Hand-over note: drawer workbench for garages and workshops

The garages I visited keep hand tools in loose chests and work on separate tables. They want one floor-standing workbench with drawers below, placed against a wall. We expect to sell 2,000 a year.

**Room and handling**
- At most 3,200 mm long and 750 mm deep, handles included. Work surface 800 to 1,050 mm above the floor.
- It arrives assembled, on timber bearers. Forklifts with forks 700 mm apart set it down. Empty mass at most 450 kg.

**Storage**
- At least 22 drawers. All take items 90 mm high, and at least four take 130 mm. Each holds a 400 x 400 mm tray and opens at least 400 mm.
- 40 kg spread in any drawer, 600 kg spread over the top.
- Fingers in work gloves, 18 mm thick, must get behind the handles.

**Safety and security**
- Free-standing, with one full drawer open and the rest empty, it needs twice the moment that would tip it. Some sites will open many drawers at once.
- Floors fall up to 1 in 50. Shut drawers must stay shut.
- At least two separately locked zones, one key for each. A locked or stuck drawer gets a 250 N tug.
- Round items up to 50 mm in diameter must not roll off the back.

**Surroundings**
- Unheated, damp at times, with oil on hands and work.

**Who makes it**
A general metalwork firm. It has welding, turning, milling, laser cutting, presses, roll forming, folding up to 2.5 m, sawing and painting. Outside suppliers offer castings, forgings, timber and board, plastic and rubber mouldings, extrusions, springs, wire goods, plating and catalogue hardware.

---

**What the bench has to survive**

I put a quarter on the stated loads and design for 50 kg in each drawer (490 N) and 750 kg over the top (7,360 N). The 250 N tug gets a fifth and becomes 300 N. Two more cases matter: the empty bench on forks, and a full drawer trying to tip it.

**Five banks in one frame**

Four banks at the full 3,200 mm would give drawers about 710 mm wide. With a 470 mm deep box they would be much wider than deep, and would cock more easily when pulled from one end. Five banks at 558 mm pitch give boxes 489.6 mm wide, nearly square. Four shallow drawers over one deep one make 25. The bay is 800 mm high; with 40 mm rails below and above and a 30 mm top, the work surface is at 910 mm.

I could bolt five sheet cabinets together, but their joints would then carry the overhang on the forks, and a lock between two banks would have to reach through two walls. I choose a welded frame of S235 tube, 60 x 40 x 2 mm, with the posts' narrow side forward. On forks 700 mm apart, each end overhangs 1,065 mm. If one lower rail alone carries half of an estimated 394 kg, it sees 0.683 N/mm x 1,065² / 2 = 387 Nm, or 77 MPa on its 5,000 mm³. One section, sawn square, serves rails, posts and cross members. Posts and cross members are vented, since welding closes their ends.

The lower cross members lie under the posts' lines and take the slide loads to the floor. The upper ones sit at the bank centres, which leaves the space behind the upper front rail free for the locks. A 1.2 mm floor and end panels and a 1.5 mm back brace the frame.

**Keeping the slides' side space**

Three-section ball-bearing slides, 450 mm long, open 450 mm and carry 68 kg a pair. They need 12.7 to 13.5 mm a side, which is a lot to ask of a welded frame. The rear screws are also 428 mm behind the front, while the rear posts start at 574 mm. So the slides do not touch the posts. They bolt to folded 2.5 mm channels that stand 1 mm proud of the posts and are set by laser-cut notches in the floor and in two ties above. Side space is 13.2 mm bare and 13.04 mm after two 80 micron coats, so a bay may come out 0.7 mm narrow or 0.9 mm wide.

With a drawer out, its load centre is 214 mm in front of the frame. Each side's 245 N then puts 245 x 642 / 352 = 447 N on the front M4 screw, about 51 MPa in shear. Tapped collars give that screw 4.3 mm of thread.

The deep drawers get two slides a side. One pair would carry 50 kg; the second is reserve for the drawers most likely to be overfilled.

**Drawers and pulls**

Each body is one 1.2 mm DC01 blank, pierced and formed from coil, then hemmed and folded. It is 110 or 159 mm high. A hat section under the floor could carry the whole load alone: 490 N x 490 mm / 8 on about 390 mm³ is 77 MPa. The fronts are shallow pans with 2.5 mm gaps all round, flush with the posts.

A bent wire handle would be simple, but I want a smooth grip along most of the drawer. A 360 mm aluminium extrusion does that, with a mouth of 21.5 mm. Fingers pulling at its lower lip pry on the two M4 screws: 300 x 24.5 / 5 is about 1,470 N, or 84 MPa in each. Pulled close to one screw, that one takes it all, about 167 MPa; class 8.8 yields at 640. A 2 mm channel behind the front spreads that load. Moulded ABS caps close the sawn ends.

**Three keys for five banks**

Twenty-five locks would mean twenty-five keys to turn. Instead a bar slides inside the channel between two banks and blocks both. Five banks then need three bars: banks one and two, bank three, and banks four and five.

A bought cam lock turns a die-cast zinc crank through half a turn. Its 9 mm throw drives the bar down 18 mm, and 4 mm steel fingers drop in front of hoods pressed out of the drawer sides, lapping them by 6.3 mm. The channel's flange backs each finger, so the lock takes none of the tug. Even with 300 N at its tip, 10.5 mm out, a finger sees 3,150 / 48 = 66 MPa. At both ends the crank is on dead centre, so lifting the bar does not turn the key.

**The top**

A timber top needs sealing against oil, so I use 2 mm sheet on eleven 1.5 mm hat sections. An inner hat takes 7,360 x 279 / 2,830 = 726 N over a 514 mm span, which gives about 30 MPa. The sheet has five bends and one section throughout. At 2,874 mm it is too long for the 2.5 m brake, so it is roll formed and its ends are closed with welded plates. The rear edge folds up into a 30 mm lip.

**Order of assembly**

Bottom rails, cross members and floor go together first, then posts, channels, ties, upper rails and upper cross members. The top is welded up separately and set on, followed by back and ends. The cabinet is coated with its threads masked. Locks snap in from the front; cranks, bars and their guide screws go in through the empty bays. Then come the slides' cabinet and middle members. Drawers are welded, coated, fitted with pulls, drawer members and foam liners, and fed in last.

**Check against the brief**

- Size: met, 2,878 mm long and 662 mm deep over the pulls, surface at 910 mm.
- Mass: 394 kg is an estimate, to be weighed.
- Forklift: to be tested; the lower rail has ample margin, 77 MPa against 235. The rails lie flat on the floor, so the forks need the bearers.
- Drawers: met, 25, with 106 mm clear above the liner in the shallow ones and 155 mm in the five deep ones.
- Tray and opening: met, 450 x 482 mm clear inside and 450 mm of travel.
- Drawer and top loads: to be tested. The pieces worked above have margin, with at most 77 MPa where DC01 yields from about 140, but the welds are unproved. The top's rating is for spread load only; a heavy point load between hats can dent it.
- Gloves: met, 21.5 mm.
- Tipping with one drawer: met on the estimated mass. The load gives 105 Nm and the drawer's own shift about 30 Nm, against 394 x 9.81 x 0.28 = 1,080 Nm.
- Many drawers open: missed when free-standing. There is no interlock, and about eight full drawers out would tip an otherwise empty bench. Four 11 mm holes in the upper rear rail take M10 wall anchors, not supplied; with all 25 out, each sees about 670 N. An unanchored bench is to be used one drawer at a time. People will forget that, so before release each bank must get an interlock that lets out only one drawer: five full ones then pull with 5 x 135 = 675 Nm against 1,080 Nm. It may be switched off only once the bench is anchored. Still to be worked out are how an opening drawer blocks the other four in its bank, where the parts run clear of slides and lock bars, and how they stand a 300 N tug on a blocked drawer.
- Sloping floor: to be tested. A full drawer pushes with about 11 N, and the slides' detent must hold more.
- Locked zones: three are drawn, each with its own lock. The parts list must still ask for different keys.
- Tug: to be tested. Finger and pull screws have margin; the hood's edge is unproved.
- Rolling items: met. The 30 mm lip stands above the centre of a 50 mm bar.
- Damp and oil: to be tested. Steel is powder coated or zinc plated, except in the masked threads, in welded laps and hems and inside the tubes, and the coat on the top will wear. How rust is kept off these places has to be settled before release.
- 2,000 a year: not shown. That is 50,000 drawers, for which pressing, welding and coating times must be worked out.

I accept some other limits. A drawer slightly ajar stops the key part way. One further out lets the rest lock and then cannot close until the lock is opened. About 160 mm behind the drawers is unused: longer slides and boxes would fit, but 450 mm slides meet the need.

design.py (build123d, millimetres) builds the pieces and their assembly, and ends with product, the parts list, where each made piece names the folder of its shop programs.

FILE: design.py
"""Welded steel workbench with 25 drawers in five banks and three gang locks."""
from build123d import *


# Frame: y = 0 is its front face
TUBE_FACE, TUBE_DEPTH, TUBE_WALL, TUBE_R = 40, 60, 2, 3
BANKS, BAY_W, BAY_H = 5, 518, 800
FRAME_D = 634
BANK_PITCH = BAY_W + TUBE_FACE
FRAME_L, FRAME_H = BANKS * BANK_PITCH + TUBE_FACE, BAY_H + 2 * TUBE_FACE
CROSS_L = FRAME_D - 2 * TUBE_DEPTH
VENT_D = 4  # lets the air out of a tube that is welded shut
POST_X = [(i - BANKS / 2) * BANK_PITCH for i in range(BANKS + 1)]
BANK_X = [x + BANK_PITCH / 2 for x in POST_X[:-1]]
CROSS_X = [(TUBE_DEPTH - FRAME_L) / 2, *POST_X[1:-1], (FRAME_L - TUBE_DEPTH) / 2]
FRAME_Y = [TUBE_DEPTH / 2, FRAME_D - TUBE_DEPTH / 2]
SHEET = 1.2  # floor, ends and drawers
BACK_T = 1.5  # the back braces the frame and weighs against open drawers
FLOOR_LAP, FLOOR_PLAY = 20, 0.5  # the floor lies on the rails; its play to posts and carriers, front to back
ANCHOR_D, ANCHOR_X = 11, POST_X[1:-1]  # for M10 wall anchors through the upper rear rail, against tipping
PANEL_INSET = 1  # back and end panels stop short of the frame's edges; the end panels close the rails

# Worktop
TOP_T, TOP_EDGE, OVERHANG, LIP_H = 2, 30, 24, 30
LIP_W, TOP_LAP = 22, 10  # the lip is hollow; the front edge returns onto the rail
TOP_L = FRAME_L + 2 * OVERHANG - 2 * TOP_T
TOP_BACK = FRAME_D + TOP_T
HAT_FLANGE = 15  # hat stiffeners under the top and the drawer floors
TOP_HAT_T, TOP_HAT_W, TOP_HAT_L, TOP_HAT_Y = 1.5, 50, FRAME_D - 20, 14
FLOOR_HAT_W, FLOOR_HAT_H, FLOOR_HAT_L = 40, 12, 480

# Slides: standard 53 x 12.7 three-section ball-bearing slide, M4 holes on the 32 mm grid
SLIDE_H, SLIDE_L, SLIDE_T, SLIDE_Y, TRAVEL = 53, 450, 1.2, 20, 450
SLIDE_W = 13.2  # side space: the slide floats from 12.7 to 13.5, and two coats of powder leave about the middle of that
SLIDE_STOP, BUMPER = 3, 6
CABINET_HOLES, DRAWER_HOLES = [56, 408], [32, 384]
SLIDE_SLOT = 5  # the rear fixing is a slot, which takes up the carriers' spacing
M4, M4_PITCH, M4_CLEAR, ACCESS_D = 4, 0.7, 4.5, 9

# Slide carriers: wider than the posts, so that the slides touch only them; notches in floor and ties set their pitch
CARRIER_T, CARRIER_D, CARRIER_PROUD = 2.5, 34, 1
CARRIER_W = TUBE_FACE + 2 * CARRIER_PROUD
CARRIER_Y = [TUBE_DEPTH + y - CABINET_HOLES[0] for y in CABINET_HOLES]
CARRIER_HOLE = SLIDE_Y + CABINET_HOLES[0] - TUBE_DEPTH
SEAT_W, TIE_W = CARRIER_W + 0.3, 70
SLIDE_SPAN = BANK_PITCH - CARRIER_W
COLLAR_H, PILOT_D = 1.8, 8  # tapped collars give M4 one diameter of thread; the die's pilot hole
RIVET_D, RIVET_HOLE = 4, 4.2

# Drawers
ROWS, ROW_PITCH, GAP = 4, 149, 2.5
FRONT_W, SHORT_H, TALL_H = BAY_W - 2 * GAP, ROW_PITCH - GAP, BAY_H - ROWS * ROW_PITCH - 2 * GAP
FRONT_D, EAR_Z, CORNER_GAP = 16, 3, 0.3  # from EAR_Z behind the face, the flanges meet at the corners
BACKING_T, BACKING_W, BACKING_D, BACKING_L = 2, 30, 14, 450  # channel that takes the pull's screws
BOX_W, BOX_D, SHALLOW_H, DEEP_H = SLIDE_SPAN - 2 * SLIDE_W, 470, 110, 159
BOX_RISE = 20  # the floor above the front's lower edge
FRONT_RELIEF, RELIEF = 2.5, 4  # the folds of front and box end so far from a corner
TAB_W, TAB_LOW, TAB_TOP, TAB_GAP = 16, 19, 12, 0.2  # spot-welded corner tabs
HEM_R, HEM_L = SHEET / 2, 6
SHALLOW_SLIDES, DEEP_SLIDES = [32], [32, 90]  # above the drawer floor; the deep drawers have two slides a side
LINER_T, LINER_W, LINER_D, LINER_R = 2, 480, 462, 5
TALL_Z = TUBE_FACE + GAP
SHORT_Z = [TUBE_FACE + BAY_H - (i + 1) * ROW_PITCH for i in range(ROWS)]
SLIDE_Z = [z + BOX_RISE + s for z in SHORT_Z for s in SHALLOW_SLIDES] + [TALL_Z + BOX_RISE + s for s in DEEP_SLIDES]

# Pulls
PULL_L, PULL_H, PULL_REACH, PULL_BULGE, PULL_R = 360, 25, 26, 3, 3
BEAD_Y, BEAD_D = 19, 1.2  # the fine groove along the top
PULL_WALL, PULL_MOUTH = 2, 21.5  # the fingers go in between the drawer front and the lip
LAND_T, PULL_PITCH, SCREW_UP = 6, 320, 7.5  # the screws and their land lie high, above the fingertips
PORT_D, PORT_SLIT = 3, 1.5  # the caps' pegs are pressed into two ports
PORTS = [(-LAND_T / 2, 2.5), (-21, 8.5)]
CAP_T, CAP_R = 6, 2.5
CAP_WALL, PEG_L, DRAFT = 2, 7, 1
PEG_D = PORT_D + 0.3  # over the corners of a hexagon, which crush in the port

# Locks: a crank on each cam lock drives a bar down and up in the carrier behind the post
LOCK_X, LOCK_Z, BEZEL_D, BEZEL_T, PLUG_D = [POST_X[i] for i in (1, 3, 4)], FRAME_H - TUBE_FACE / 2, 19, 2.5, 10
LOCK_HOLE, LOCK_FLATS, LOCK_R, BARREL_L = 16, 14, 3, 30  # standard 16 mm double-D lock hole
SPIGOT, SPIGOT_L, SPIGOT_END, SPIGOT_TAP = 7, 4, BARREL_L + 6, 9  # the cam lock's standard square spigot, tapped M4
BEARING_D = 25  # in the rail's rear wall: it carries the crank, and lets a tube reach the lock's catches
THROW, PIN_D, WEB_D, CRANK_T, CRANK_Y = 9, 7.5, 30, 3, TUBE_DEPTH + 2
JOURNAL_D, JOURNAL_L, JOURNAL_T = BEARING_D - 0.4, 7, 1.8
HUB_D, HUB_BORE, SOCKET_L, CRANK_R = 15, 9, 3.5, 0.5
HUB_L = CRANK_Y - SPIGOT_END + SOCKET_L
PIN_Z, STROKE = LOCK_Z + THROW, 2 * THROW
BAR_T, BAR_Y, BAR_HEAD, BAR_PLAY = 4, 80, 9, 0.5
BAR_W, YOKE_H = CARRIER_W - 2 * (CARRIER_T + BAR_PLAY), PIN_D + 0.2  # the pin tapers, and has 0.6 of play in its slot
OVERRUN = 2  # room past each end of a finger's travel
PIN_L = BAR_Y + BAR_T + OVERRUN - CRANK_Y - CRANK_T
FINGER_X, FINGER_H, FINGER_UP = 31.5, 18, 14  # unlocked, a finger stands FINGER_UP above the middle of its catch
GUIDE_Y, GUIDE_Z = BAR_Y + BAR_T + BAR_PLAY + M4 / 2, [250, 700]  # two screws from the bay pass behind the bar
CATCH_L, CATCH_W, CATCH_H, CATCH_DROP, CATCH_PLAY = 27, 16, 9, 27, 3  # a hood pressed out of each drawer side, open to the front
CATCH_Y = BAR_Y + BAR_T + CATCH_PLAY - SHEET
CATCH_Z = [z + BOX_RISE + SHALLOW_H - CATCH_DROP for z in SHORT_Z] + [TALL_Z + BOX_RISE + DEEP_H - CATCH_DROP]
FINGER_Z = [z + FINGER_UP for z in CATCH_Z]
# Gate in a carrier's flange: a finger goes in from behind when it is up, and is backed both ways when it is down
GATE_Y, GATE_W, GATE_LEAD, GATE_R = BAR_Y - BAR_PLAY - TUBE_DEPTH, BAR_T + 2 * BAR_PLAY, 3, CARRIER_T / 2
GATE = [(GATE_Y, FINGER_H + OVERRUN), (GATE_Y, -STROKE - OVERRUN), (GATE_Y + GATE_W, -STROKE - OVERRUN),
        (GATE_Y + GATE_W, -OVERRUN - GATE_LEAD), (GATE_Y + GATE_W + GATE_LEAD, -OVERRUN)]

LOW, HIGH = (Align.CENTER, Align.CENTER, Align.MIN), (Align.CENTER, Align.CENTER, Align.MAX)
CORNER, FRONT = (Align.MIN, Align.CENTER), (Align.CENTER, Align.MIN)


def folded(plane, corners, t):
    """Section of a folded sheet from the corners of its middle line; the inside radius is one thickness."""
    with BuildSketch(plane) as section:
        with BuildLine():
            FilletPolyline(corners, radius=1.5 * t)
        trace(line_width=t)
    return section.sketch


def channel(width, height, t):
    """Middle line of a U with these outside sizes, its back on the first axis."""
    x = (width - t) / 2
    return [(-x, height), (-x, t / 2), (x, t / 2), (x, height)]


def hat(width, height, t):
    """Middle line of a hat section, its crown on the first axis."""
    x, brim = (width - t) / 2, width / 2 + HAT_FLANGE
    return [(-brim, height - t / 2), (-x, height - t / 2), (-x, t / 2), (x, t / 2), (x, height - t / 2), (brim, height - t / 2)]


TOP_HAT = hat(TOP_HAT_W, TOP_EDGE - TOP_T, TOP_HAT_T)
FLOOR_HAT = hat(FLOOR_HAT_W, FLOOR_HAT_H, SHEET)
BACKING = channel(BACKING_W, BACKING_D, BACKING_T)
MID = TOP_T / 2
TOP_LINE = [(TOP_LAP, MID), (MID - OVERHANG, MID), (MID - OVERHANG, TOP_EDGE - MID), (TOP_BACK - LIP_W + MID, TOP_EDGE - MID),
            (TOP_BACK - LIP_W + MID, TOP_EDGE + LIP_H - MID), (TOP_BACK - MID, TOP_EDGE + LIP_H - MID), (TOP_BACK - MID, 0)]


def make_rail(length=FRAME_L):
    with BuildPart() as tube:
        with BuildSketch(Plane.YZ):
            RectangleRounded(TUBE_DEPTH, TUBE_FACE, TUBE_R)
            RectangleRounded(TUBE_DEPTH - 2 * TUBE_WALL, TUBE_FACE - 2 * TUBE_WALL, TUBE_R - TUBE_WALL, mode=Mode.SUBTRACT)
        extrude(amount=length / 2, both=True)
    return tube.part


def make_post(length=BAY_H):
    with BuildPart() as post:
        add(make_rail(length))
        with BuildSketch(Plane.XZ):
            Circle(VENT_D / 2)
        extrude(amount=-TUBE_DEPTH, mode=Mode.SUBTRACT)
    return post.part


def make_cross_member():
    return make_post(CROSS_L)


def make_anchor_rail():
    with BuildPart() as rail:
        add(make_rail())
        with BuildSketch(Plane.XZ):
            with Locations([(x, 0) for x in ANCHOR_X]):
                Circle(ANCHOR_D / 2)
        extrude(amount=TUBE_DEPTH, both=True, mode=Mode.SUBTRACT)
    return rail.part


def double_d(less=0):
    with BuildSketch() as shape:
        Circle((LOCK_HOLE - less) / 2)
        Rectangle(LOCK_FLATS - less, LOCK_HOLE, mode=Mode.INTERSECT)
        fillet(shape.vertices().filter_by(lambda v: abs(v.Y) > 1), LOCK_R)
    return shape.sketch


def make_lock_rail():
    with BuildPart() as rail:
        add(make_rail())
        with BuildSketch(Plane.XZ):
            with Locations([(x, 0) for x in LOCK_X]):
                add(double_d())
        extrude(amount=TUBE_DEPTH, mode=Mode.SUBTRACT)
        with BuildSketch(Plane.XZ):
            with Locations([(x, 0) for x in LOCK_X]):
                Circle(BEARING_D / 2)
        extrude(amount=-TUBE_DEPTH, mode=Mode.SUBTRACT)
    return rail.part


def make_end_carrier(width=TUBE_FACE):
    """Upright channel, web at y = 0 and toes to the back; at an end of the frame it is narrower, to clear the end panel."""
    with BuildPart() as carrier:
        extrude(folded(Plane.XY, channel(width, CARRIER_D, CARRIER_T), CARRIER_T), BAY_H, dir=(0, 0, 1))
        with Locations([Plane((s * width / 2, CARRIER_HOLE, z - TUBE_FACE), z_dir=(-s, 0, 0)) for s in (-1, 1) for z in SLIDE_Z]):
            Cylinder((M4 + CARRIER_T) / 2, CARRIER_T + COLLAR_H, align=LOW)
            Cylinder(M4 / 2, CARRIER_T + COLLAR_H, align=LOW, mode=Mode.SUBTRACT)
        with BuildSketch(Plane.XZ):
            with Locations((0, BAY_H / 2)):
                Circle(PILOT_D / 2)
        extrude(amount=-CARRIER_T, mode=Mode.SUBTRACT)
    return carrier.part


def make_slide_carrier():
    """Each flange carries the slides of one bank; one die makes them all, so each has the gates and threads for a lock bar."""
    with BuildSketch() as gate:
        Polygon(*GATE, (2 * CARRIER_D, GATE[-1][1]), (2 * CARRIER_D, GATE[0][1]), align=None)
        fillet(gate.vertices(), GATE_R)
    with BuildPart() as carrier:
        add(make_end_carrier(CARRIER_W))
        with BuildSketch(Plane.YZ):
            with Locations([(0, z - TUBE_FACE) for z in FINGER_Z]):
                add(gate.sketch)
        extrude(amount=CARRIER_W, both=True, mode=Mode.SUBTRACT)
        with BuildSketch(Plane.YZ):
            with Locations([(GUIDE_Y - TUBE_DEPTH, z - TUBE_FACE) for z in GUIDE_Z]):
                Circle(M4 / 2)
        extrude(amount=-CARRIER_W, mode=Mode.SUBTRACT)
    return carrier.part


def make_carrier_tie():
    """Holds the tops of one row of carriers at the pitch of the floor's notches."""
    with BuildPart() as tie:
        with BuildSketch():
            Rectangle(FRAME_L, TIE_W, align=FRONT)
            with Locations([(x, 0) for x in POST_X]):
                Rectangle(SEAT_W, CARRIER_D, align=FRONT, mode=Mode.SUBTRACT)
            with Locations([(x, 0) for x in LOCK_X]):  # a lock bar's way in
                Rectangle(BAR_W + OVERRUN, CARRIER_D + 2 * BAR_T, align=FRONT, mode=Mode.SUBTRACT)
        extrude(amount=SHEET)
    return tie.part


def make_floor_panel():
    with BuildPart() as panel:
        with BuildSketch():
            Rectangle(FRAME_L, CROSS_L + 2 * FLOOR_LAP)
            for middles, depth in (FRAME_Y, TUBE_DEPTH), ([y + CARRIER_D / 2 for y in CARRIER_Y], CARRIER_D):
                with Locations([(x, y - FRAME_D / 2) for x in POST_X for y in middles]):
                    Rectangle(SEAT_W, depth + 2 * FLOOR_PLAY, mode=Mode.SUBTRACT)
        extrude(amount=SHEET)
    return panel.part


def make_back_panel(width=FRAME_L, t=BACK_T, anchors=ANCHOR_X):
    with BuildPart() as panel:
        with BuildSketch():
            RectangleRounded(width - 2 * PANEL_INSET, FRAME_H - PANEL_INSET, TUBE_R - PANEL_INSET, align=(Align.CENTER, Align.MAX))
            for x in anchors:
                with Locations((x, -TUBE_FACE / 2)):
                    Circle(ANCHOR_D / 2 + PANEL_INSET, mode=Mode.SUBTRACT)
        extrude(amount=t)
    return panel.part


def make_end_panel():
    return make_back_panel(FRAME_D, SHEET, anchors=[])


def make_worktop():
    with BuildPart() as top:
        extrude(folded(Plane.YZ, TOP_LINE, TOP_T), TOP_L / 2, both=True)
    return top.part


def make_worktop_end():
    """Closes the worktop's section; the seam is dressed flush."""
    with BuildPart() as end:
        with BuildSketch() as outline:
            Rectangle(TOP_BACK + OVERHANG, TOP_EDGE, align=(Align.MAX, Align.MIN))
            Rectangle(LIP_W, TOP_EDGE + LIP_H, align=(Align.MAX, Align.MIN))
            fillet(outline.vertices().filter_by(lambda v: v.X < -LIP_W - 1 or v.Y > TOP_EDGE + 1), 2 * TOP_T)
            fillet(outline.vertices().sort_by_distance((-LIP_W, TOP_EDGE))[0], TOP_T)
        extrude(amount=TOP_T / 2, both=True)
    return end.part


def make_top_stiffener():
    with BuildPart() as stiffener:
        extrude(folded(Plane.YZ, TOP_HAT, TOP_HAT_T), TOP_HAT_L / 2, both=True)
    return stiffener.part


def make_floor_stiffener():
    with BuildPart() as stiffener:
        extrude(folded(Plane.YZ, FLOOR_HAT, SHEET), FLOOR_HAT_L / 2, both=True)
    return stiffener.part


def make_pull_backing():
    with BuildPart() as backing:
        extrude(folded(Plane.YZ, BACKING, BACKING_T), BACKING_L / 2, both=True)
        with GridLocations(PULL_PITCH, 0, 2, 1):
            Hole(M4_CLEAR / 2)
    return backing.part


def hem(plane, outside, height):
    """Section of a rim folded inward over a wall whose outer face is at `outside`."""
    r = HEM_R + SHEET / 2
    with BuildSketch(plane) as section:
        with BuildLine():
            arc = CenterArc((outside - SHEET / 2 - r, height - HEM_R - SHEET), r, 0, 180)
            PolarLine(arc @ 1, HEM_L, -90)
        trace(line_width=SHEET)
    return section.sketch


def make_shallow_body(height=SHALLOW_H, slides=SHALLOW_SLIDES):
    """One blank: floor, hemmed sides and back, a lip and tabs for the front, tabs lapped round the back."""
    t, side, back, wall = SHEET, BOX_W / 2, BOX_D - SHEET - TAB_GAP, height - HEM_R - SHEET
    across = Plane.XZ.offset(-RELIEF)
    with BuildPart() as body:
        for section in folded(across, [(0, t / 2), (side - t / 2, t / 2), (side - t / 2, wall)], t), hem(across, side, height):
            extrude(section, back - 2 * RELIEF, dir=(0, 1, 0))
        lengthwise = [(t / 2, TAB_W), (t / 2, t / 2), (back - t / 2, t / 2), (back - t / 2, wall)]
        for section in folded(Plane.YZ, lengthwise, t), hem(Plane.YZ, back, height):
            extrude(section, side - RELIEF, dir=(1, 0, 0))
        tabs = [(side - TAB_W, t / 2), (side - t / 2, t / 2), (side - t / 2, BOX_D - t / 2), (side - TAB_W, BOX_D - t / 2)]
        extrude(folded(Plane.XY.offset(TAB_LOW), tabs, t), height - TAB_LOW - TAB_TOP, dir=(0, 0, 1))
        with BuildSketch(Plane.YZ.offset(side)):
            with Locations([(SLIDE_Y + y - t, z) for y in DRAWER_HOLES for z in slides]):
                Circle(RIVET_HOLE / 2)
        extrude(amount=-t, mode=Mode.SUBTRACT)
        for x, mode in (side, Mode.ADD), (side - t, Mode.SUBTRACT):  # the lock's catch
            with Locations(Plane((x, CATCH_Y, height - CATCH_DROP), x_dir=(0, 0, 1), z_dir=(0, 1, 0))):
                Wedge(CATCH_L, CATCH_H, CATCH_W, CATCH_H, 0, CATCH_L - CATCH_H, 0, align=(Align.CENTER, Align.MIN, Align.MIN), mode=mode)
        mirror(about=Plane.YZ)
    return body.part


def make_deep_body():
    return make_shallow_body(DEEP_H, DEEP_SLIDES)


def make_short_front(height=SHORT_H):
    """A shallow pan, face down, with closed corners and its upper flange, at -y, hemmed."""
    t, x, y, wall = SHEET, FRONT_W / 2, height / 2, FRONT_D - HEM_R - SHEET
    with BuildPart() as front:
        extrude(folded(Plane.XZ, channel(FRONT_W, wall, t), t), y - FRONT_RELIEF, both=True)
        for section in folded(Plane.YZ, channel(height, wall, t), t), hem(Plane.YZ.rotated((0, 0, 180)), y, FRONT_D):
            extrude(section, x - FRONT_RELIEF, both=True)
        with BuildSketch(Plane.XY.offset(EAR_Z)):  # the flanges run on past their folds
            with GridLocations(0, height - t, 1, 2):
                Rectangle(FRONT_W, t)
            with GridLocations(FRONT_W - t, 0, 2, 1):
                Rectangle(t, height - 2 * (t + CORNER_GAP))
        extrude(amount=wall - EAR_Z)
        with Locations([(s * PULL_PITCH / 2, -SCREW_UP) for s in (-1, 1)]):
            Hole(M4_CLEAR / 2)
    return front.part


def make_tall_front():
    return make_short_front(TALL_H)


def make_liner():
    with BuildPart() as liner:
        with BuildSketch():
            RectangleRounded(LINER_W, LINER_D, LINER_R)
        extrude(amount=LINER_T)
    return liner.part


def pull_outline():
    """The D shape of pull and caps; its flat back lies on the drawer front."""
    nose, top = PULL_BULGE - PULL_REACH, PULL_H / 2
    with BuildSketch() as outline:
        with BuildLine():
            Polyline((nose, -top), (0, -top), (0, top), (nose, top))
            ThreePointArc((nose, top), (-PULL_REACH, 0), (nose, -top))
        make_face()
        fillet(outline.vertices().group_by(Axis.X)[0], PULL_R)
    return outline.sketch


def pull_section():
    """A hood, open below and behind for the fingers, with a land for the screws and two ports for the caps."""
    with BuildSketch() as section:
        add(pull_outline())
        offset(pull_outline(), -PULL_WALL, mode=Mode.SUBTRACT)
        with Locations((0, PORTS[0][1])):
            Rectangle(PULL_MOUTH, PULL_H, align=Align.MAX, mode=Mode.SUBTRACT)
        fillet(section.vertices().filter_by(lambda v: abs(v.X + PULL_MOUTH) < 0.01 and v.Y < 0), PULL_WALL / 4)
        with Locations(PORTS):
            Circle(LAND_T / 2)
        with Locations(PORTS[0]):
            Rectangle(LAND_T, PULL_H, align=FRONT)
        with Locations(PORTS[1]):
            Rectangle(LAND_T, PULL_H, align=FRONT)
            Rectangle(PULL_H, LAND_T, align=(Align.MAX, Align.CENTER))
        add(pull_outline(), mode=Mode.INTERSECT)
        fillet(section.vertices().sort_by_distance((-LAND_T, PULL_H / 2 - PULL_WALL))[0], PULL_WALL)
        with Locations(PORTS):
            Circle(PORT_D / 2, mode=Mode.SUBTRACT)
            Rectangle(LAND_T / 2, PORT_SLIT, align=CORNER, mode=Mode.SUBTRACT)
        with Locations((-BEAD_Y, PULL_H / 2)):
            Circle(BEAD_D / 2, mode=Mode.SUBTRACT)
    return section.sketch


def make_pull():
    with BuildPart() as pull:
        extrude(Plane.YZ * pull_section(), PULL_L / 2, both=True)
        with BuildSketch(Plane.XZ):
            with Locations([(s * PULL_PITCH / 2, SCREW_UP) for s in (-1, 1)]):
                Circle(M4 / 2)
        extrude(amount=LAND_T, mode=Mode.SUBTRACT)
    return pull.part


def make_right_cap():
    """A cored shell, open toward the pull at z = 0, with two pegs on bosses."""
    with BuildPart() as cap:
        with BuildSketch():
            add(pull_outline())
        extrude(amount=CAP_T, taper=DRAFT)
        fillet(cap.edges().group_by(Axis.Z)[-1].filter_by(lambda e: e.center().X < -1), CAP_R)
        with BuildSketch():
            offset(pull_outline(), -CAP_WALL)
        extrude(amount=CAP_T - CAP_WALL, taper=DRAFT, mode=Mode.SUBTRACT)
        fillet(cap.faces().filter_by(Plane.XY).sort_by(Axis.Z)[1].edges(), CAP_WALL / 4)
        with Locations(PORTS):
            Cone(PEG_D / 2 + 0.3, PEG_D / 2 + 0.4, CAP_T - CAP_WALL, align=LOW)
        with BuildSketch():
            with Locations(PORTS):
                RegularPolygon(PEG_D / 2, 6)
        extrude(amount=-PEG_L, taper=0.6 * DRAFT)
        chamfer(cap.edges().group_by(Axis.Z)[0], PEG_D / 6)
    return cap.part


def make_left_cap():
    return mirror(make_right_cap(), Plane.XY)

def make_lock_crank():
    """Takes the place of the lock's cam: a hub on the spigot, a journal in the rail's wall, a web on z = 0 and the pin."""
    skirt, hub = JOURNAL_D / 2, HUB_D / 2
    with BuildPart() as crank:
        Cone(WEB_D / 2, WEB_D / 2 - 0.05, CRANK_T, align=LOW)
        Cone(skirt - 0.1, skirt, JOURNAL_L, align=HIGH)
        Cone(skirt - JOURNAL_T, skirt - JOURNAL_T - 0.3, JOURNAL_L, align=HIGH, mode=Mode.SUBTRACT)
        Cone(hub - 0.5, hub, HUB_L, align=HIGH)
        with Locations((0, -THROW, CRANK_T)):
            Cone(PIN_D / 2, PIN_D / 2 - 0.25, PIN_L, align=LOW)
        fillet(crank.edges().filter_by(GeomType.CIRCLE).filter_by(lambda e: e.center().Z > -0.1 and e.radius <= skirt), CRANK_R)
        with Locations((0, 0, CRANK_T)):
            Cone(HUB_BORE / 2 - 0.5, HUB_BORE / 2, HUB_L - SOCKET_L, align=HIGH, mode=Mode.SUBTRACT)
        with BuildSketch(Plane.XY.offset(-HUB_L)):
            RectangleRounded(SPIGOT + 0.5, SPIGOT + 0.5, 1)
        extrude(amount=SOCKET_L, taper=3 * DRAFT, mode=Mode.SUBTRACT)
        Hole(M4_CLEAR / 2)
    return crank.part


def make_double_bar(sides=(-1, 1)):
    """Lock bar, its origin on the crank pin; driven down, it sets a finger before each drawer's catch."""
    with BuildPart() as bar:
        with BuildSketch() as outline:
            with Locations((0, BAR_HEAD)):
                Rectangle(BAR_W, BAR_HEAD + PIN_Z - FINGER_Z[-1], align=(Align.CENTER, Align.MAX))
            with Locations([(s * FINGER_X / 2, z - PIN_Z) for s in sides for z in FINGER_Z]):
                Rectangle(FINGER_X, FINGER_H, align=FRONT)
            fillet(outline.vertices(), BAR_T / 2)
            SlotCenterToCenter(2 * (THROW + 2 * BAR_PLAY), YOKE_H, mode=Mode.SUBTRACT)  # the pin drives it both ways
        extrude(amount=BAR_T)
    return bar.part


def make_single_bar():
    return make_double_bar(sides=(-1,))


# Bought parts. A slide's members lie along y with the cabinet side at x = 0; balls, detent and release lever are inside
def race(x0, x1, height, radius, mode=Mode.ADD):
    with Locations((x0, 0)):
        RectangleRounded(x1 - x0, height, radius, align=CORNER, mode=mode)


def stop_lugs(x0, x1, y, length=SLIDE_STOP):
    with Locations((x0, y, -7.5), (x0, y, 7.5)):
        Box(x1 - x0, length, 3, align=(Align.MIN, Align.MIN, Align.CENTER))


def slide_holes(d, places):
    with Locations([(0, y, 0) for y in places]):
        Cylinder(d / 2, 2 * SLIDE_W, rotation=(0, 90, 0), mode=Mode.SUBTRACT)


def make_cabinet_member():
    with BuildPart() as member:
        with BuildSketch(Plane.XZ):
            race(0, 10.5, SLIDE_H, 4)
            race(SLIDE_T, 9.3, SLIDE_H - 2.4, 2.8, Mode.SUBTRACT)
            race(7, SLIDE_W, SLIDE_H - 6.6, 0.5, Mode.SUBTRACT)
        extrude(amount=-SLIDE_L)
        stop_lugs(SLIDE_T, 3.4, 0)
        stop_lugs(SLIDE_T, 10, SLIDE_L - BUMPER, BUMPER)
        slide_holes(M4_CLEAR, CABINET_HOLES[:1])
        with BuildSketch(Plane.YZ):
            with Locations((CABINET_HOLES[1], 0)):
                SlotCenterToCenter(SLIDE_SLOT, M4_CLEAR)
        extrude(amount=SLIDE_T, mode=Mode.SUBTRACT)
    return member.part


def make_middle_member():
    with BuildPart() as member:
        with BuildSketch(Plane.XZ.offset(-SLIDE_STOP)):
            race(1.3, 9.2, SLIDE_H - 2.6, 2.7)
            race(3.8, SLIDE_W - 0.7, 30, 1)
            race(0, 3.8, 28, 0.5, Mode.SUBTRACT)
            race(5.1, SLIDE_W + 0.1, 26.2, 3.1, Mode.SUBTRACT)
        extrude(amount=BUMPER + SLIDE_STOP - SLIDE_L)
        stop_lugs(5.1, 8, SLIDE_STOP)
        stop_lugs(1.6, 3.8, SLIDE_STOP + TRAVEL / 2)
        slide_holes(ACCESS_D, CABINET_HOLES)
    return member.part


def make_drawer_member():
    with BuildPart() as member:
        with BuildSketch(Plane.XZ):
            race(5.2, SLIDE_W, 26, 3)
            race(6.4, SLIDE_W - SLIDE_T, 23.6, 1.8, Mode.SUBTRACT)
            race(5, 8, 21, 0.5, Mode.SUBTRACT)
        extrude(amount=BUMPER - SLIDE_L)
        for y in 0, 2 * SLIDE_STOP + TRAVEL / 2:
            stop_lugs(5.5, SLIDE_W - SLIDE_T, y)
        slide_holes(RIVET_HOLE, DRAWER_HOLES)
        slide_holes(ACCESS_D, CABINET_HOLES)
    return member.part


def make_lock_housing():
    """Snap-in cam lock along z, its bezel below z = 0, with a spring catch on each flat."""
    flat = LOCK_FLATS / 2 - 0.1
    with BuildPart() as housing:
        with BuildSketch():
            add(double_d(less=0.2))
        extrude(amount=BARREL_L)
        Cylinder(BEZEL_D / 2, BEZEL_T, align=HIGH)
        chamfer(housing.edges().sort_by(Axis.Z)[0], BEZEL_T / 2)
        with Locations((0, 0, TUBE_WALL)):
            Box(LOCK_HOLE, 5, 16, align=LOW, mode=Mode.SUBTRACT)
        with BuildSketch(Plane.XZ):
            Polygon((flat - 0.6, 2.1), (flat + 0.7, 2.1), (flat, 7), (flat, 18), (flat - 0.6, 18), align=None)
            mirror(about=Plane.YZ)
        extrude(amount=2, both=True)
        Hole(PLUG_D / 2 + 0.05)
    return housing.part


def make_lock_plug():
    with BuildPart() as plug:
        with Locations((0, 0, -BEZEL_T)):
            Cylinder(PLUG_D / 2, BEZEL_T + BARREL_L + 0.1, align=LOW)
            Box(1.6, 7, 20, align=LOW, mode=Mode.SUBTRACT)  # keyway
        with BuildSketch(Plane.XY.offset(BARREL_L + 0.1)):
            Circle(LOCK_FLATS / 2 - 0.2)
        extrude(amount=SPIGOT_END - SPIGOT_L - BARREL_L - 0.1)
        with BuildSketch(Plane.XY.offset(SPIGOT_END)):
            RectangleRounded(SPIGOT, SPIGOT, 1)
        extrude(amount=-SPIGOT_L)
        with Locations((0, 0, SPIGOT_END)):
            Hole(M4 / 2, SPIGOT_TAP)
    return plug.part


def make_screw(length):
    """ISO 7380 M4."""
    with BuildPart() as screw:
        with BuildSketch(Plane.XZ):
            with BuildLine():
                Polyline((1.5, 2.2), (0, 2.2), (0, -length), (M4 / 2, -length), (M4 / 2, 0), (3.8, 0), (3.8, 0.4))
                RadiusArc((3.8, 0.4), (1.5, 2.2), -5)
            make_face()
        revolve(axis=Axis.Z)
        with BuildSketch(Plane.XY.offset(2.2)):
            RegularPolygon(1.25, 6, major_radius=False)
        extrude(amount=-1.4, mode=Mode.SUBTRACT)
    return screw.part


def make_rivet():
    """As set through a drawer side and its slide."""
    grip = SHEET + SLIDE_T
    with BuildPart() as rivet:
        with BuildSketch(Plane.XZ):
            with BuildLine():
                Polyline((3.5, -grip), (RIVET_D / 2, -grip), (RIVET_D / 2, 0), (3.5, 0))
                RadiusArc((3.5, 0), (0, 2.4), -3.8)
                Line((0, 2.4), (0, -grip - 2.4))
                RadiusArc((0, -grip - 2.4), (3.5, -grip), -3.8)
            make_face()
        revolve(axis=Axis.Z)
    return rivet.part


if __name__ == "__main__":
    rail, post, cross, carrier = make_rail(), make_post(), make_cross_member(), make_slide_carrier()
    end_carrier, tie = make_end_carrier(), make_carrier_tie()
    end_panel, top_end, top_hat, floor_hat = make_end_panel(), make_worktop_end(), make_top_stiffener(), make_floor_stiffener()
    shallow, deep, short, tall = make_shallow_body(), make_deep_body(), make_short_front(), make_tall_front()
    pull, backing, left_cap, right_cap, liner = make_pull(), make_pull_backing(), make_left_cap(), make_right_cap(), make_liner()
    outer, middle, inner = make_cabinet_member(), make_middle_member(), make_drawer_member()
    housing, plug, crank, double_bar = make_lock_housing(), make_lock_plug(), make_lock_crank(), make_double_bar()
    m4x6, m4x10, m4x30, rivet = make_screw(6), make_screw(10), make_screw(30), make_rivet()

    # Each drawer: bank centre, lower edge and height of its front, slide heights. Shallow ones come first.
    drawers = [(x, z, SHORT_H, SHALLOW_SLIDES) for x in BANK_X for z in SHORT_Z] + [(x, TALL_Z, TALL_H, DEEP_SLIDES) for x in BANK_X]
    few = BANKS * ROWS
    boxes = [Pos(x, SHEET, z + BOX_RISE) for x, z, _, _ in drawers]
    faces = [Pos(x, 0, z + h / 2) for x, z, h, _ in drawers]
    # Each slide: its drawer, its side, and x and z of its cabinet face
    runs = [(i, s, x + s * SLIDE_SPAN / 2, z + BOX_RISE + up) for i, (x, z, _, ups) in enumerate(drawers) for up in ups for s in (-1, 1)]
    slides = [Pos(x, SLIDE_Y, z) * Rot(0, 90 + 90 * s, 0) for _, s, x, z in runs]
    locks = [Pos(x, 0, LOCK_Z) for x in LOCK_X]
    rearward, sideways, upright = Rot(-90, 0, 0), Location(Plane.YZ), Rot(90, 0, 0)
    bars = [lock * Pos(0, BAR_Y + BAR_T, THROW) * upright for lock in locks]

    assembly = Compound(children=[
        *[Pos(0, y, TUBE_FACE / 2) * rail for y in FRAME_Y],  # Rail
        Pos(0, FRAME_Y[1], LOCK_Z) * make_anchor_rail(),  # Anchor rail-1
        Pos(0, FRAME_Y[0], LOCK_Z) * make_lock_rail(),  # Lock rail-1
        *[Pos(x, y, FRAME_H / 2) * Rot(turn, 0, 0) * Rot(0, 90, 0) * post for y, turn in zip(FRAME_Y, (0, 180)) for x in POST_X],  # Post
        *[Pos(x, FRAME_D / 2, TUBE_FACE / 2) * Rot(0, 0, 90 if x > 0 else -90) * cross for x in CROSS_X],  # Cross member
        *[Pos(x, FRAME_D / 2, LOCK_Z) * Rot(0, 0, 90) * cross for x in BANK_X],  # Cross member
        *[Pos(x, y, TUBE_FACE) * carrier for y in CARRIER_Y for x in POST_X[1:-1]],  # Slide carrier
        *[Pos(s * (POST_X[-1] - CARRIER_PROUD), y, TUBE_FACE) * end_carrier for y in CARRIER_Y for s in (-1, 1)],  # End carrier
        *[Pos(0, y, TUBE_FACE + BAY_H - SHEET) * tie for y in CARRIER_Y],  # Carrier tie
        Pos(0, FRAME_D / 2, TUBE_FACE) * make_floor_panel(),  # Floor panel-1
        Pos(0, FRAME_D + BACK_T, FRAME_H) * upright * make_back_panel(),  # Back panel-1
        *[Pos(x, FRAME_D / 2, FRAME_H) * sideways * end_panel for x in (-FRAME_L / 2 - SHEET, FRAME_L / 2)],  # End panel
        Pos(0, 0, FRAME_H) * make_worktop(),  # Worktop-1
        *[Pos(s * (TOP_L + TOP_T) / 2, TOP_BACK, FRAME_H) * sideways * top_end for s in (-1, 1)],  # Worktop end
        *[Pos(x, TOP_HAT_Y + TOP_HAT_L / 2, FRAME_H) * Rot(0, 0, 90) * top_hat for x in POST_X + BANK_X],  # Top stiffener
        *[box * shallow for box in boxes[:few]],  # Shallow body
        *[box * deep for box in boxes[few:]],  # Deep body
        *[face * rearward * short for face in faces[:few]],  # Short front
        *[face * rearward * tall for face in faces[few:]],  # Tall front
        *[box * Pos(0, BOX_D / 2, -FLOOR_HAT_H) * floor_hat for box in boxes],  # Floor stiffener
        *[box * Pos(0, BOX_D / 2 - SHEET / 2, SHEET) * liner for box in boxes],  # Liner
        *[face * Pos(0, SHEET, SCREW_UP) * rearward * backing for face in faces],  # Pull backing
        *[face * pull for face in faces],  # Pull
        *[face * Pos(-PULL_L / 2, 0, 0) * sideways * left_cap for face in faces],  # Left cap
        *[face * Pos(PULL_L / 2, 0, 0) * sideways * right_cap for face in faces],  # Right cap
        *[face * Pos(s * PULL_PITCH / 2, SHEET + BACKING_T, SCREW_UP) * rearward * m4x10 for face in faces for s in (-1, 1)],  # Pull screw
        *[slide * outer for slide in slides],  # Cabinet member
        *[slide * middle for slide in slides],  # Middle member
        *[slide * inner for slide in slides],  # Drawer member
        *[slide * Pos(SLIDE_T, y, 0) * sideways * m4x6 for slide in slides for y in CABINET_HOLES],  # Carrier screw
        *[slide * Pos(SLIDE_W + SHEET, y, 0) * sideways * rivet for slide in slides for y in DRAWER_HOLES],  # Rivet
        *[lock * rearward * housing for lock in locks],  # Lock housing
        *[lock * rearward * plug for lock in locks],  # Lock plug
        *[lock * Pos(0, CRANK_Y, 0) * rearward * crank for lock in locks],  # Lock crank
        *[lock * Pos(0, SPIGOT_END + CRANK_T, 0) * rearward * m4x10 for lock in locks],  # Crank screw
        *[bar * double_bar for bar in bars[::2]],  # Double bar
        bars[1] * make_single_bar(),  # Single bar-1
        *[Pos(x - CARRIER_W / 2, GUIDE_Y, z) * Rot(0, -90, 0) * m4x30 for x in LOCK_X for z in GUIDE_Z],  # Guide screw
    ])

    def copies(piece, indices, each=1):
        """Names of the copies that belong to these drawers, slides or locks, counted from 0."""
        return [f"{piece}-{i * each + k + 1}" for i in indices for k in range(each)]

    def put(names, way=(0, 0, 1), travel=50):
        return {"put": names, "from": way, "travel": travel}

    def welds(firsts, seconds):
        return [[a, b, "weld"] for a, b in zip(firsts, seconds)]

    def made(folder, finish, material="steel DC01"):
        return {"folder": folder, "material": material, "finish": finish}

    # Cabinet: MIG welds on the tubes, stitch welds on the panels and, between the slides, on the front carriers, spot welds on the hats
    # The cabinet and each drawer are powder coated after their last weld, before anything else goes on
    n = len(POST_X)
    posts, ties = copies("Post", range(2 * n)), copies("Carrier tie", range(2))
    rows = [[f"End carrier-{2 * i + 1}", *copies("Slide carrier", [i], n - 2), f"End carrier-{2 * i + 2}"] for i in range(2)]
    carriers = rows[0] + rows[1]
    lower, upper = copies("Cross member", range(n)), copies("Cross member", range(n, n + BANKS))
    hats, ends, top_ends = copies("Top stiffener", range(n + BANKS)), copies("End panel", range(2)), copies("Worktop end", range(2))
    joins = welds(posts, ["Rail-1"] * n + ["Rail-2"] * n) + welds(posts, ["Lock rail-1"] * n + ["Anchor rail-1"] * n)
    joins += welds(carriers, lower * 2) + welds(rows[0], posts)
    for one, many in (("Rail-1", lower), ("Rail-2", lower), ("Lock rail-1", upper + hats), ("Anchor rail-1", upper + hats),
                      (ties[0], rows[0] + upper), (ties[1], rows[1] + upper),
                      ("Floor panel-1", ["Rail-1", "Rail-2", *lower]), ("Worktop-1", hats + top_ends + ["Lock rail-1"]),
                      ("Back panel-1", ["Rail-2", "Anchor rail-1", "Worktop-1", *posts[n:]]), (ends[0], posts[::n]), (ends[1], posts[n - 1::n])):
        joins += welds([one] * len(many), many)
    order = [put(["Rail-1"]), put(lower), put(["Rail-2"], (0, 1, 0)), put(["Floor panel-1"]), put(posts), put(carriers, travel=FRAME_H),
             put(ties), put(["Lock rail-1", "Anchor rail-1"]), put(upper),
             {"group": "top", "steps": [put(["Worktop-1"]), put(hats, (0, 0, -1)), put(top_ends[:1], (-1, 0, 0)), put(top_ends[1:], (1, 0, 0))]},
             put(["@top"]), put(["Back panel-1"], (0, 1, 0)), put(ends[:1], (-1, 0, 0)), put(ends[1:], (1, 0, 0))]
    bodies, joints, stops, loops = {"cabinet": ["Rail-1"]}, [], [], []

    # Locks: half a turn of the key drives the bar from one dead centre of the crank to the other, where it can't be prised up.
    # A drawer that is ajar stops the key part way, and the key comes out only at the ends of its turn.
    way_out = [[BANK_PITCH / 2, 0, 0], [0, -FRAME_D, 0]]
    for i, (x, bar) in enumerate(zip(LOCK_X, ("Double bar-1", "Single bar-1", "Double bar-2"))):
        case, core, cam, screw = (f"{piece}-{i + 1}" for piece in ("Lock housing", "Lock plug", "Lock crank", "Crank screw"))
        key, lift = f"key {i + 1}", f"bar {i + 1}"
        bodies |= {key: [core, cam, screw], lift: [bar]}
        joins.append([case, "Lock rail-1", "snap"])
        joints += [{"name": key, "type": "hinge", "on": "cabinet", "moves": key, "at": [x, 0, LOCK_Z], "axis": [0, 1, 0], "range": [0, 180], "holds_by": [case, core]},
                   {"name": lift, "type": "slide", "on": "cabinet", "moves": lift, "at": [x, BAR_Y, PIN_Z], "axis": [0, 0, 1], "range": [-STROKE, 0]}]
        loops.append({"between": [lift, key], "type": "slot", "at": [x, BAR_Y + BAR_T / 2, PIN_Z], "axis": [0, 1, 0], "along": [1, 0, 0]})
        order += [put([case, core], (0, -1, 0)), *[{"put": [piece], "path": [[0, 120, 0], [0, 0, -100], *way_out]} for piece in (cam, screw)],
                  {"put": [bar], "path": [[0, CARRIER_D - GATE_Y + 1, 0], [0, 0, -80], [0, 30, 0], *way_out]},
                  {"put": copies("Guide screw", [i], 2), "path": [[-60, 0, 0], way_out[1]]}]

    def stage(name, on, k, pair, after):
        """Half the travel of slide k, between the stops of two of its members."""
        # holds_by: the slide's detent holds the drawer only when it is shut; further out it rolls freely
        # range: with its release levers pressed, a drawer comes off past the stop
        joints.append({"name": name, "type": "slide", "on": on, "moves": name, "at": [runs[k][2], SLIDE_Y, runs[k][3]], "axis": [0, -1, 0],
                       "range": [0, TRAVEL / 2], "after": after, "holds_by": pair})
        stops.extend({"joint": name, "at": at, "between": pair} for at in (0, TRAVEL / 2))

    def slides_of(i):
        return [k for k, run in enumerate(runs) if run[0] == i]

    def opened(i, part):
        return dict.fromkeys([f"drawer {i + 1}", *copies("runner", slides_of(i))], part * TRAVEL / 2)

    # Slides, then drawers: backing, front and stiffener are spot welded on, and each drawer is fed in with its drawer members.
    # Their stop lugs are the release levers, which spring aside on the way in
    for k in range(len(runs)):
        order.append(put([f"{member} member-{k + 1}" for member in ("Cabinet", "Middle")], (0, -1, 0), FRAME_D))
    for side in -1, 1:
        mine = [k for k, run in enumerate(runs) if run[1] == side]
        order.append({"put": copies("Carrier screw", mine, 2), "path": [[-40 * side, 0, 0], [0, -FRAME_D, 0]]})
    for i, (x, z, _, _) in enumerate(drawers):
        body, front = (f"Shallow body-{i + 1}", f"Short front-{i + 1}") if i < few else (f"Deep body-{i + 1 - few}", f"Tall front-{i + 1 - few}")
        stiffener, brace, mat, grip, left, right = (f"{piece}-{i + 1}" for piece in ("Floor stiffener", "Pull backing", "Liner", "Pull", "Left cap", "Right cap"))
        mine = slides_of(i)
        fixed, carried, moving = (copies(f"{member} member", mine) for member in ("Cabinet", "Middle", "Drawer"))
        drawer, screws = f"drawer {i + 1}", copies("Pull screw", [i], 2)
        bodies |= {drawer: [body, front, stiffener, brace, mat, grip, left, right, *screws, *moving, *copies("Rivet", mine, 2)]}
        joins += [[body, front, "weld"], [body, stiffener, "weld"], [front, brace, "weld"], [left, grip, "press"], [right, grip, "press"], [mat, body, "rests"]]
        runners = copies("runner", mine)
        for k, runner, cabinet_member, middle_member in zip(mine, runners, fixed, carried):
            bodies[runner] = [middle_member]
            stage(runner, "cabinet", k, [cabinet_member, middle_member], {} if k == mine[0] else {runners[0]: TRAVEL / 2})
        stage(drawer, runners[0], mine[0], [carried[0], moving[0]], {})
        order += [{"group": f"pull {i + 1}", "steps": [put([grip]), put([left], (-1, 0, 0), 20), put([right], (1, 0, 0), 20)]},
                  {"group": drawer, "steps": [put([front]), put([brace], (0, 1, 0)), put([body], (0, 1, 0)), put([stiffener], (0, 0, -1)),
                                              put([f"@pull {i + 1}"], (0, -1, 0)), {"put": screws, "path": [[0, 40, 0], [0, 0, 200]]},
                                              *[put(moving[k::2], (-way, 0, 0)) for k, way in enumerate((1, -1))],
                                              *[put(copies("Rivet", mine[k::2], 2), (way, 0, 0), 20) for k, way in enumerate((1, -1))],
                                              {"put": [mat], "turn": {"at": [x, 5, z + BOX_RISE + SHEET], "axis": [1, 0, 0], "angle": 30}, "path": [[0, 30, 30], [0, 0, 200]]}]},
                  put([f"@{drawer}"], (0, -1, 0), FRAME_D)]

    BLACK, RED, S235 = "#1c1e22 paint", "#cc0605 paint", "mild steel S235"
    SLIDE = {"bought": "three-section ball-bearing slide 53 x 450 with hold-in detent, release lever and slotted rear fixing, 68 kg a pair", "material": "steel", "finish": "zinc steel"}
    LOCK = {"bought": "snap-in cam lock 16 x 30 for panels of 1.5 to 2.5, 7 mm square spigot tapped M4, half turn clockwise, two keys that come out at either end", "material": "zinc", "finish": "blackened steel"}
    product = {
        "name": "Steel workbench with 25 drawers",
        "yearly": 2000,

        "pieces": {
            "Rail": made("rail", BLACK, S235), "Lock rail": made("lock_rail", BLACK, S235), "Anchor rail": made("anchor_rail", BLACK, S235),
            "Post": made("post", BLACK, S235), "Cross member": made("cross_member", BLACK, S235),
            "Slide carrier": made("slide_carrier", BLACK), "End carrier": made("end_carrier", BLACK),
            "Carrier tie": made("carrier_tie", BLACK), "Floor panel": made("floor_panel", BLACK),
            "Back panel": made("back_panel", BLACK), "End panel": made("end_panel", BLACK),
            "Worktop": made("worktop", BLACK), "Worktop end": made("worktop_end", BLACK), "Top stiffener": made("top_stiffener", BLACK),
            "Shallow body": made("shallow_body", RED), "Deep body": made("deep_body", RED),
            "Short front": made("short_front", RED), "Tall front": made("tall_front", RED), "Floor stiffener": made("floor_stiffener", RED),
            "Pull backing": made("pull_backing", RED), "Liner": made("liner", "black foam", "foam"),
            "Pull": made("pull", "aluminium", "aluminium 6063-T6"),
            "Left cap": made("left_cap", "black plastic", "ABS"), "Right cap": made("right_cap", "black plastic", "ABS"),
            "Lock crank": made("lock_crank", "zinc", "zinc"),
            "Double bar": made("double_bar", "zinc steel", S235), "Single bar": made("single_bar", "zinc steel", S235),
            "Cabinet member": SLIDE | {"grams": 300}, "Middle member": SLIDE | {"grams": 240}, "Drawer member": SLIDE | {"grams": 160},
            "Lock housing": LOCK,
            "Lock plug": LOCK | {"threads": [{"male": False, "d": M4, "pitch": M4_PITCH, "from": [0, 0, SPIGOT_END], "to": [0, 0, SPIGOT_END - SPIGOT_TAP]}]},
            "Pull screw": {"bought": "ISO7380 M4x10", "finish": "zinc steel"},  # these and the next three have a locking patch
            "Crank screw": {"bought": "ISO7380 M4x10", "finish": "zinc steel"},
            "Guide screw": {"bought": "ISO7380 M4x30", "finish": "zinc steel"},
            "Carrier screw": {"bought": "ISO7380 M4x6", "finish": "zinc steel"},
            "Rivet": {"bought": "RIVET 4x2.4", "finish": "zinc steel"},
        },
        "bodies": bodies, "joins": joins, "joints": joints, "stops": stops, "loops": loops, "order": order,
        # Every drawer has the rating of the two named. There is no interlock: unless the bench is anchored, they are opened one at a time.
        "carries": [{"on": ["Worktop-1"], "newtons": 7360}, {"on": ["Shallow body-9"], "newtons": 490}, {"on": ["Deep body-3"], "newtons": 490}],
        "show": [{"move": opened(4, 1), "seconds": 1.2}, {"move": opened(4, 0) | opened(23, 1), "seconds": 1.5}, {"move": opened(23, 0), "seconds": 1.2},
                 {"move": {"key 1": 180, "key 2": 180, "key 3": 180}, "seconds": 1},
                 {"move": {"key 1": 0, "key 2": 0, "key 3": 0}, "seconds": 1}],
        "spec": {"size": [FRAME_L + 2 * OVERHANG, TOP_BACK + PULL_REACH, FRAME_H + TOP_EDGE + LIP_H],
                 "work": [{"drive": "key 1", "by": "finger", "out": "bar 1", "travel": STROKE}],
                 "loads": [{"on": "Pull-1", "newtons": 300, "way": [0, -1, 0]}]},
    }
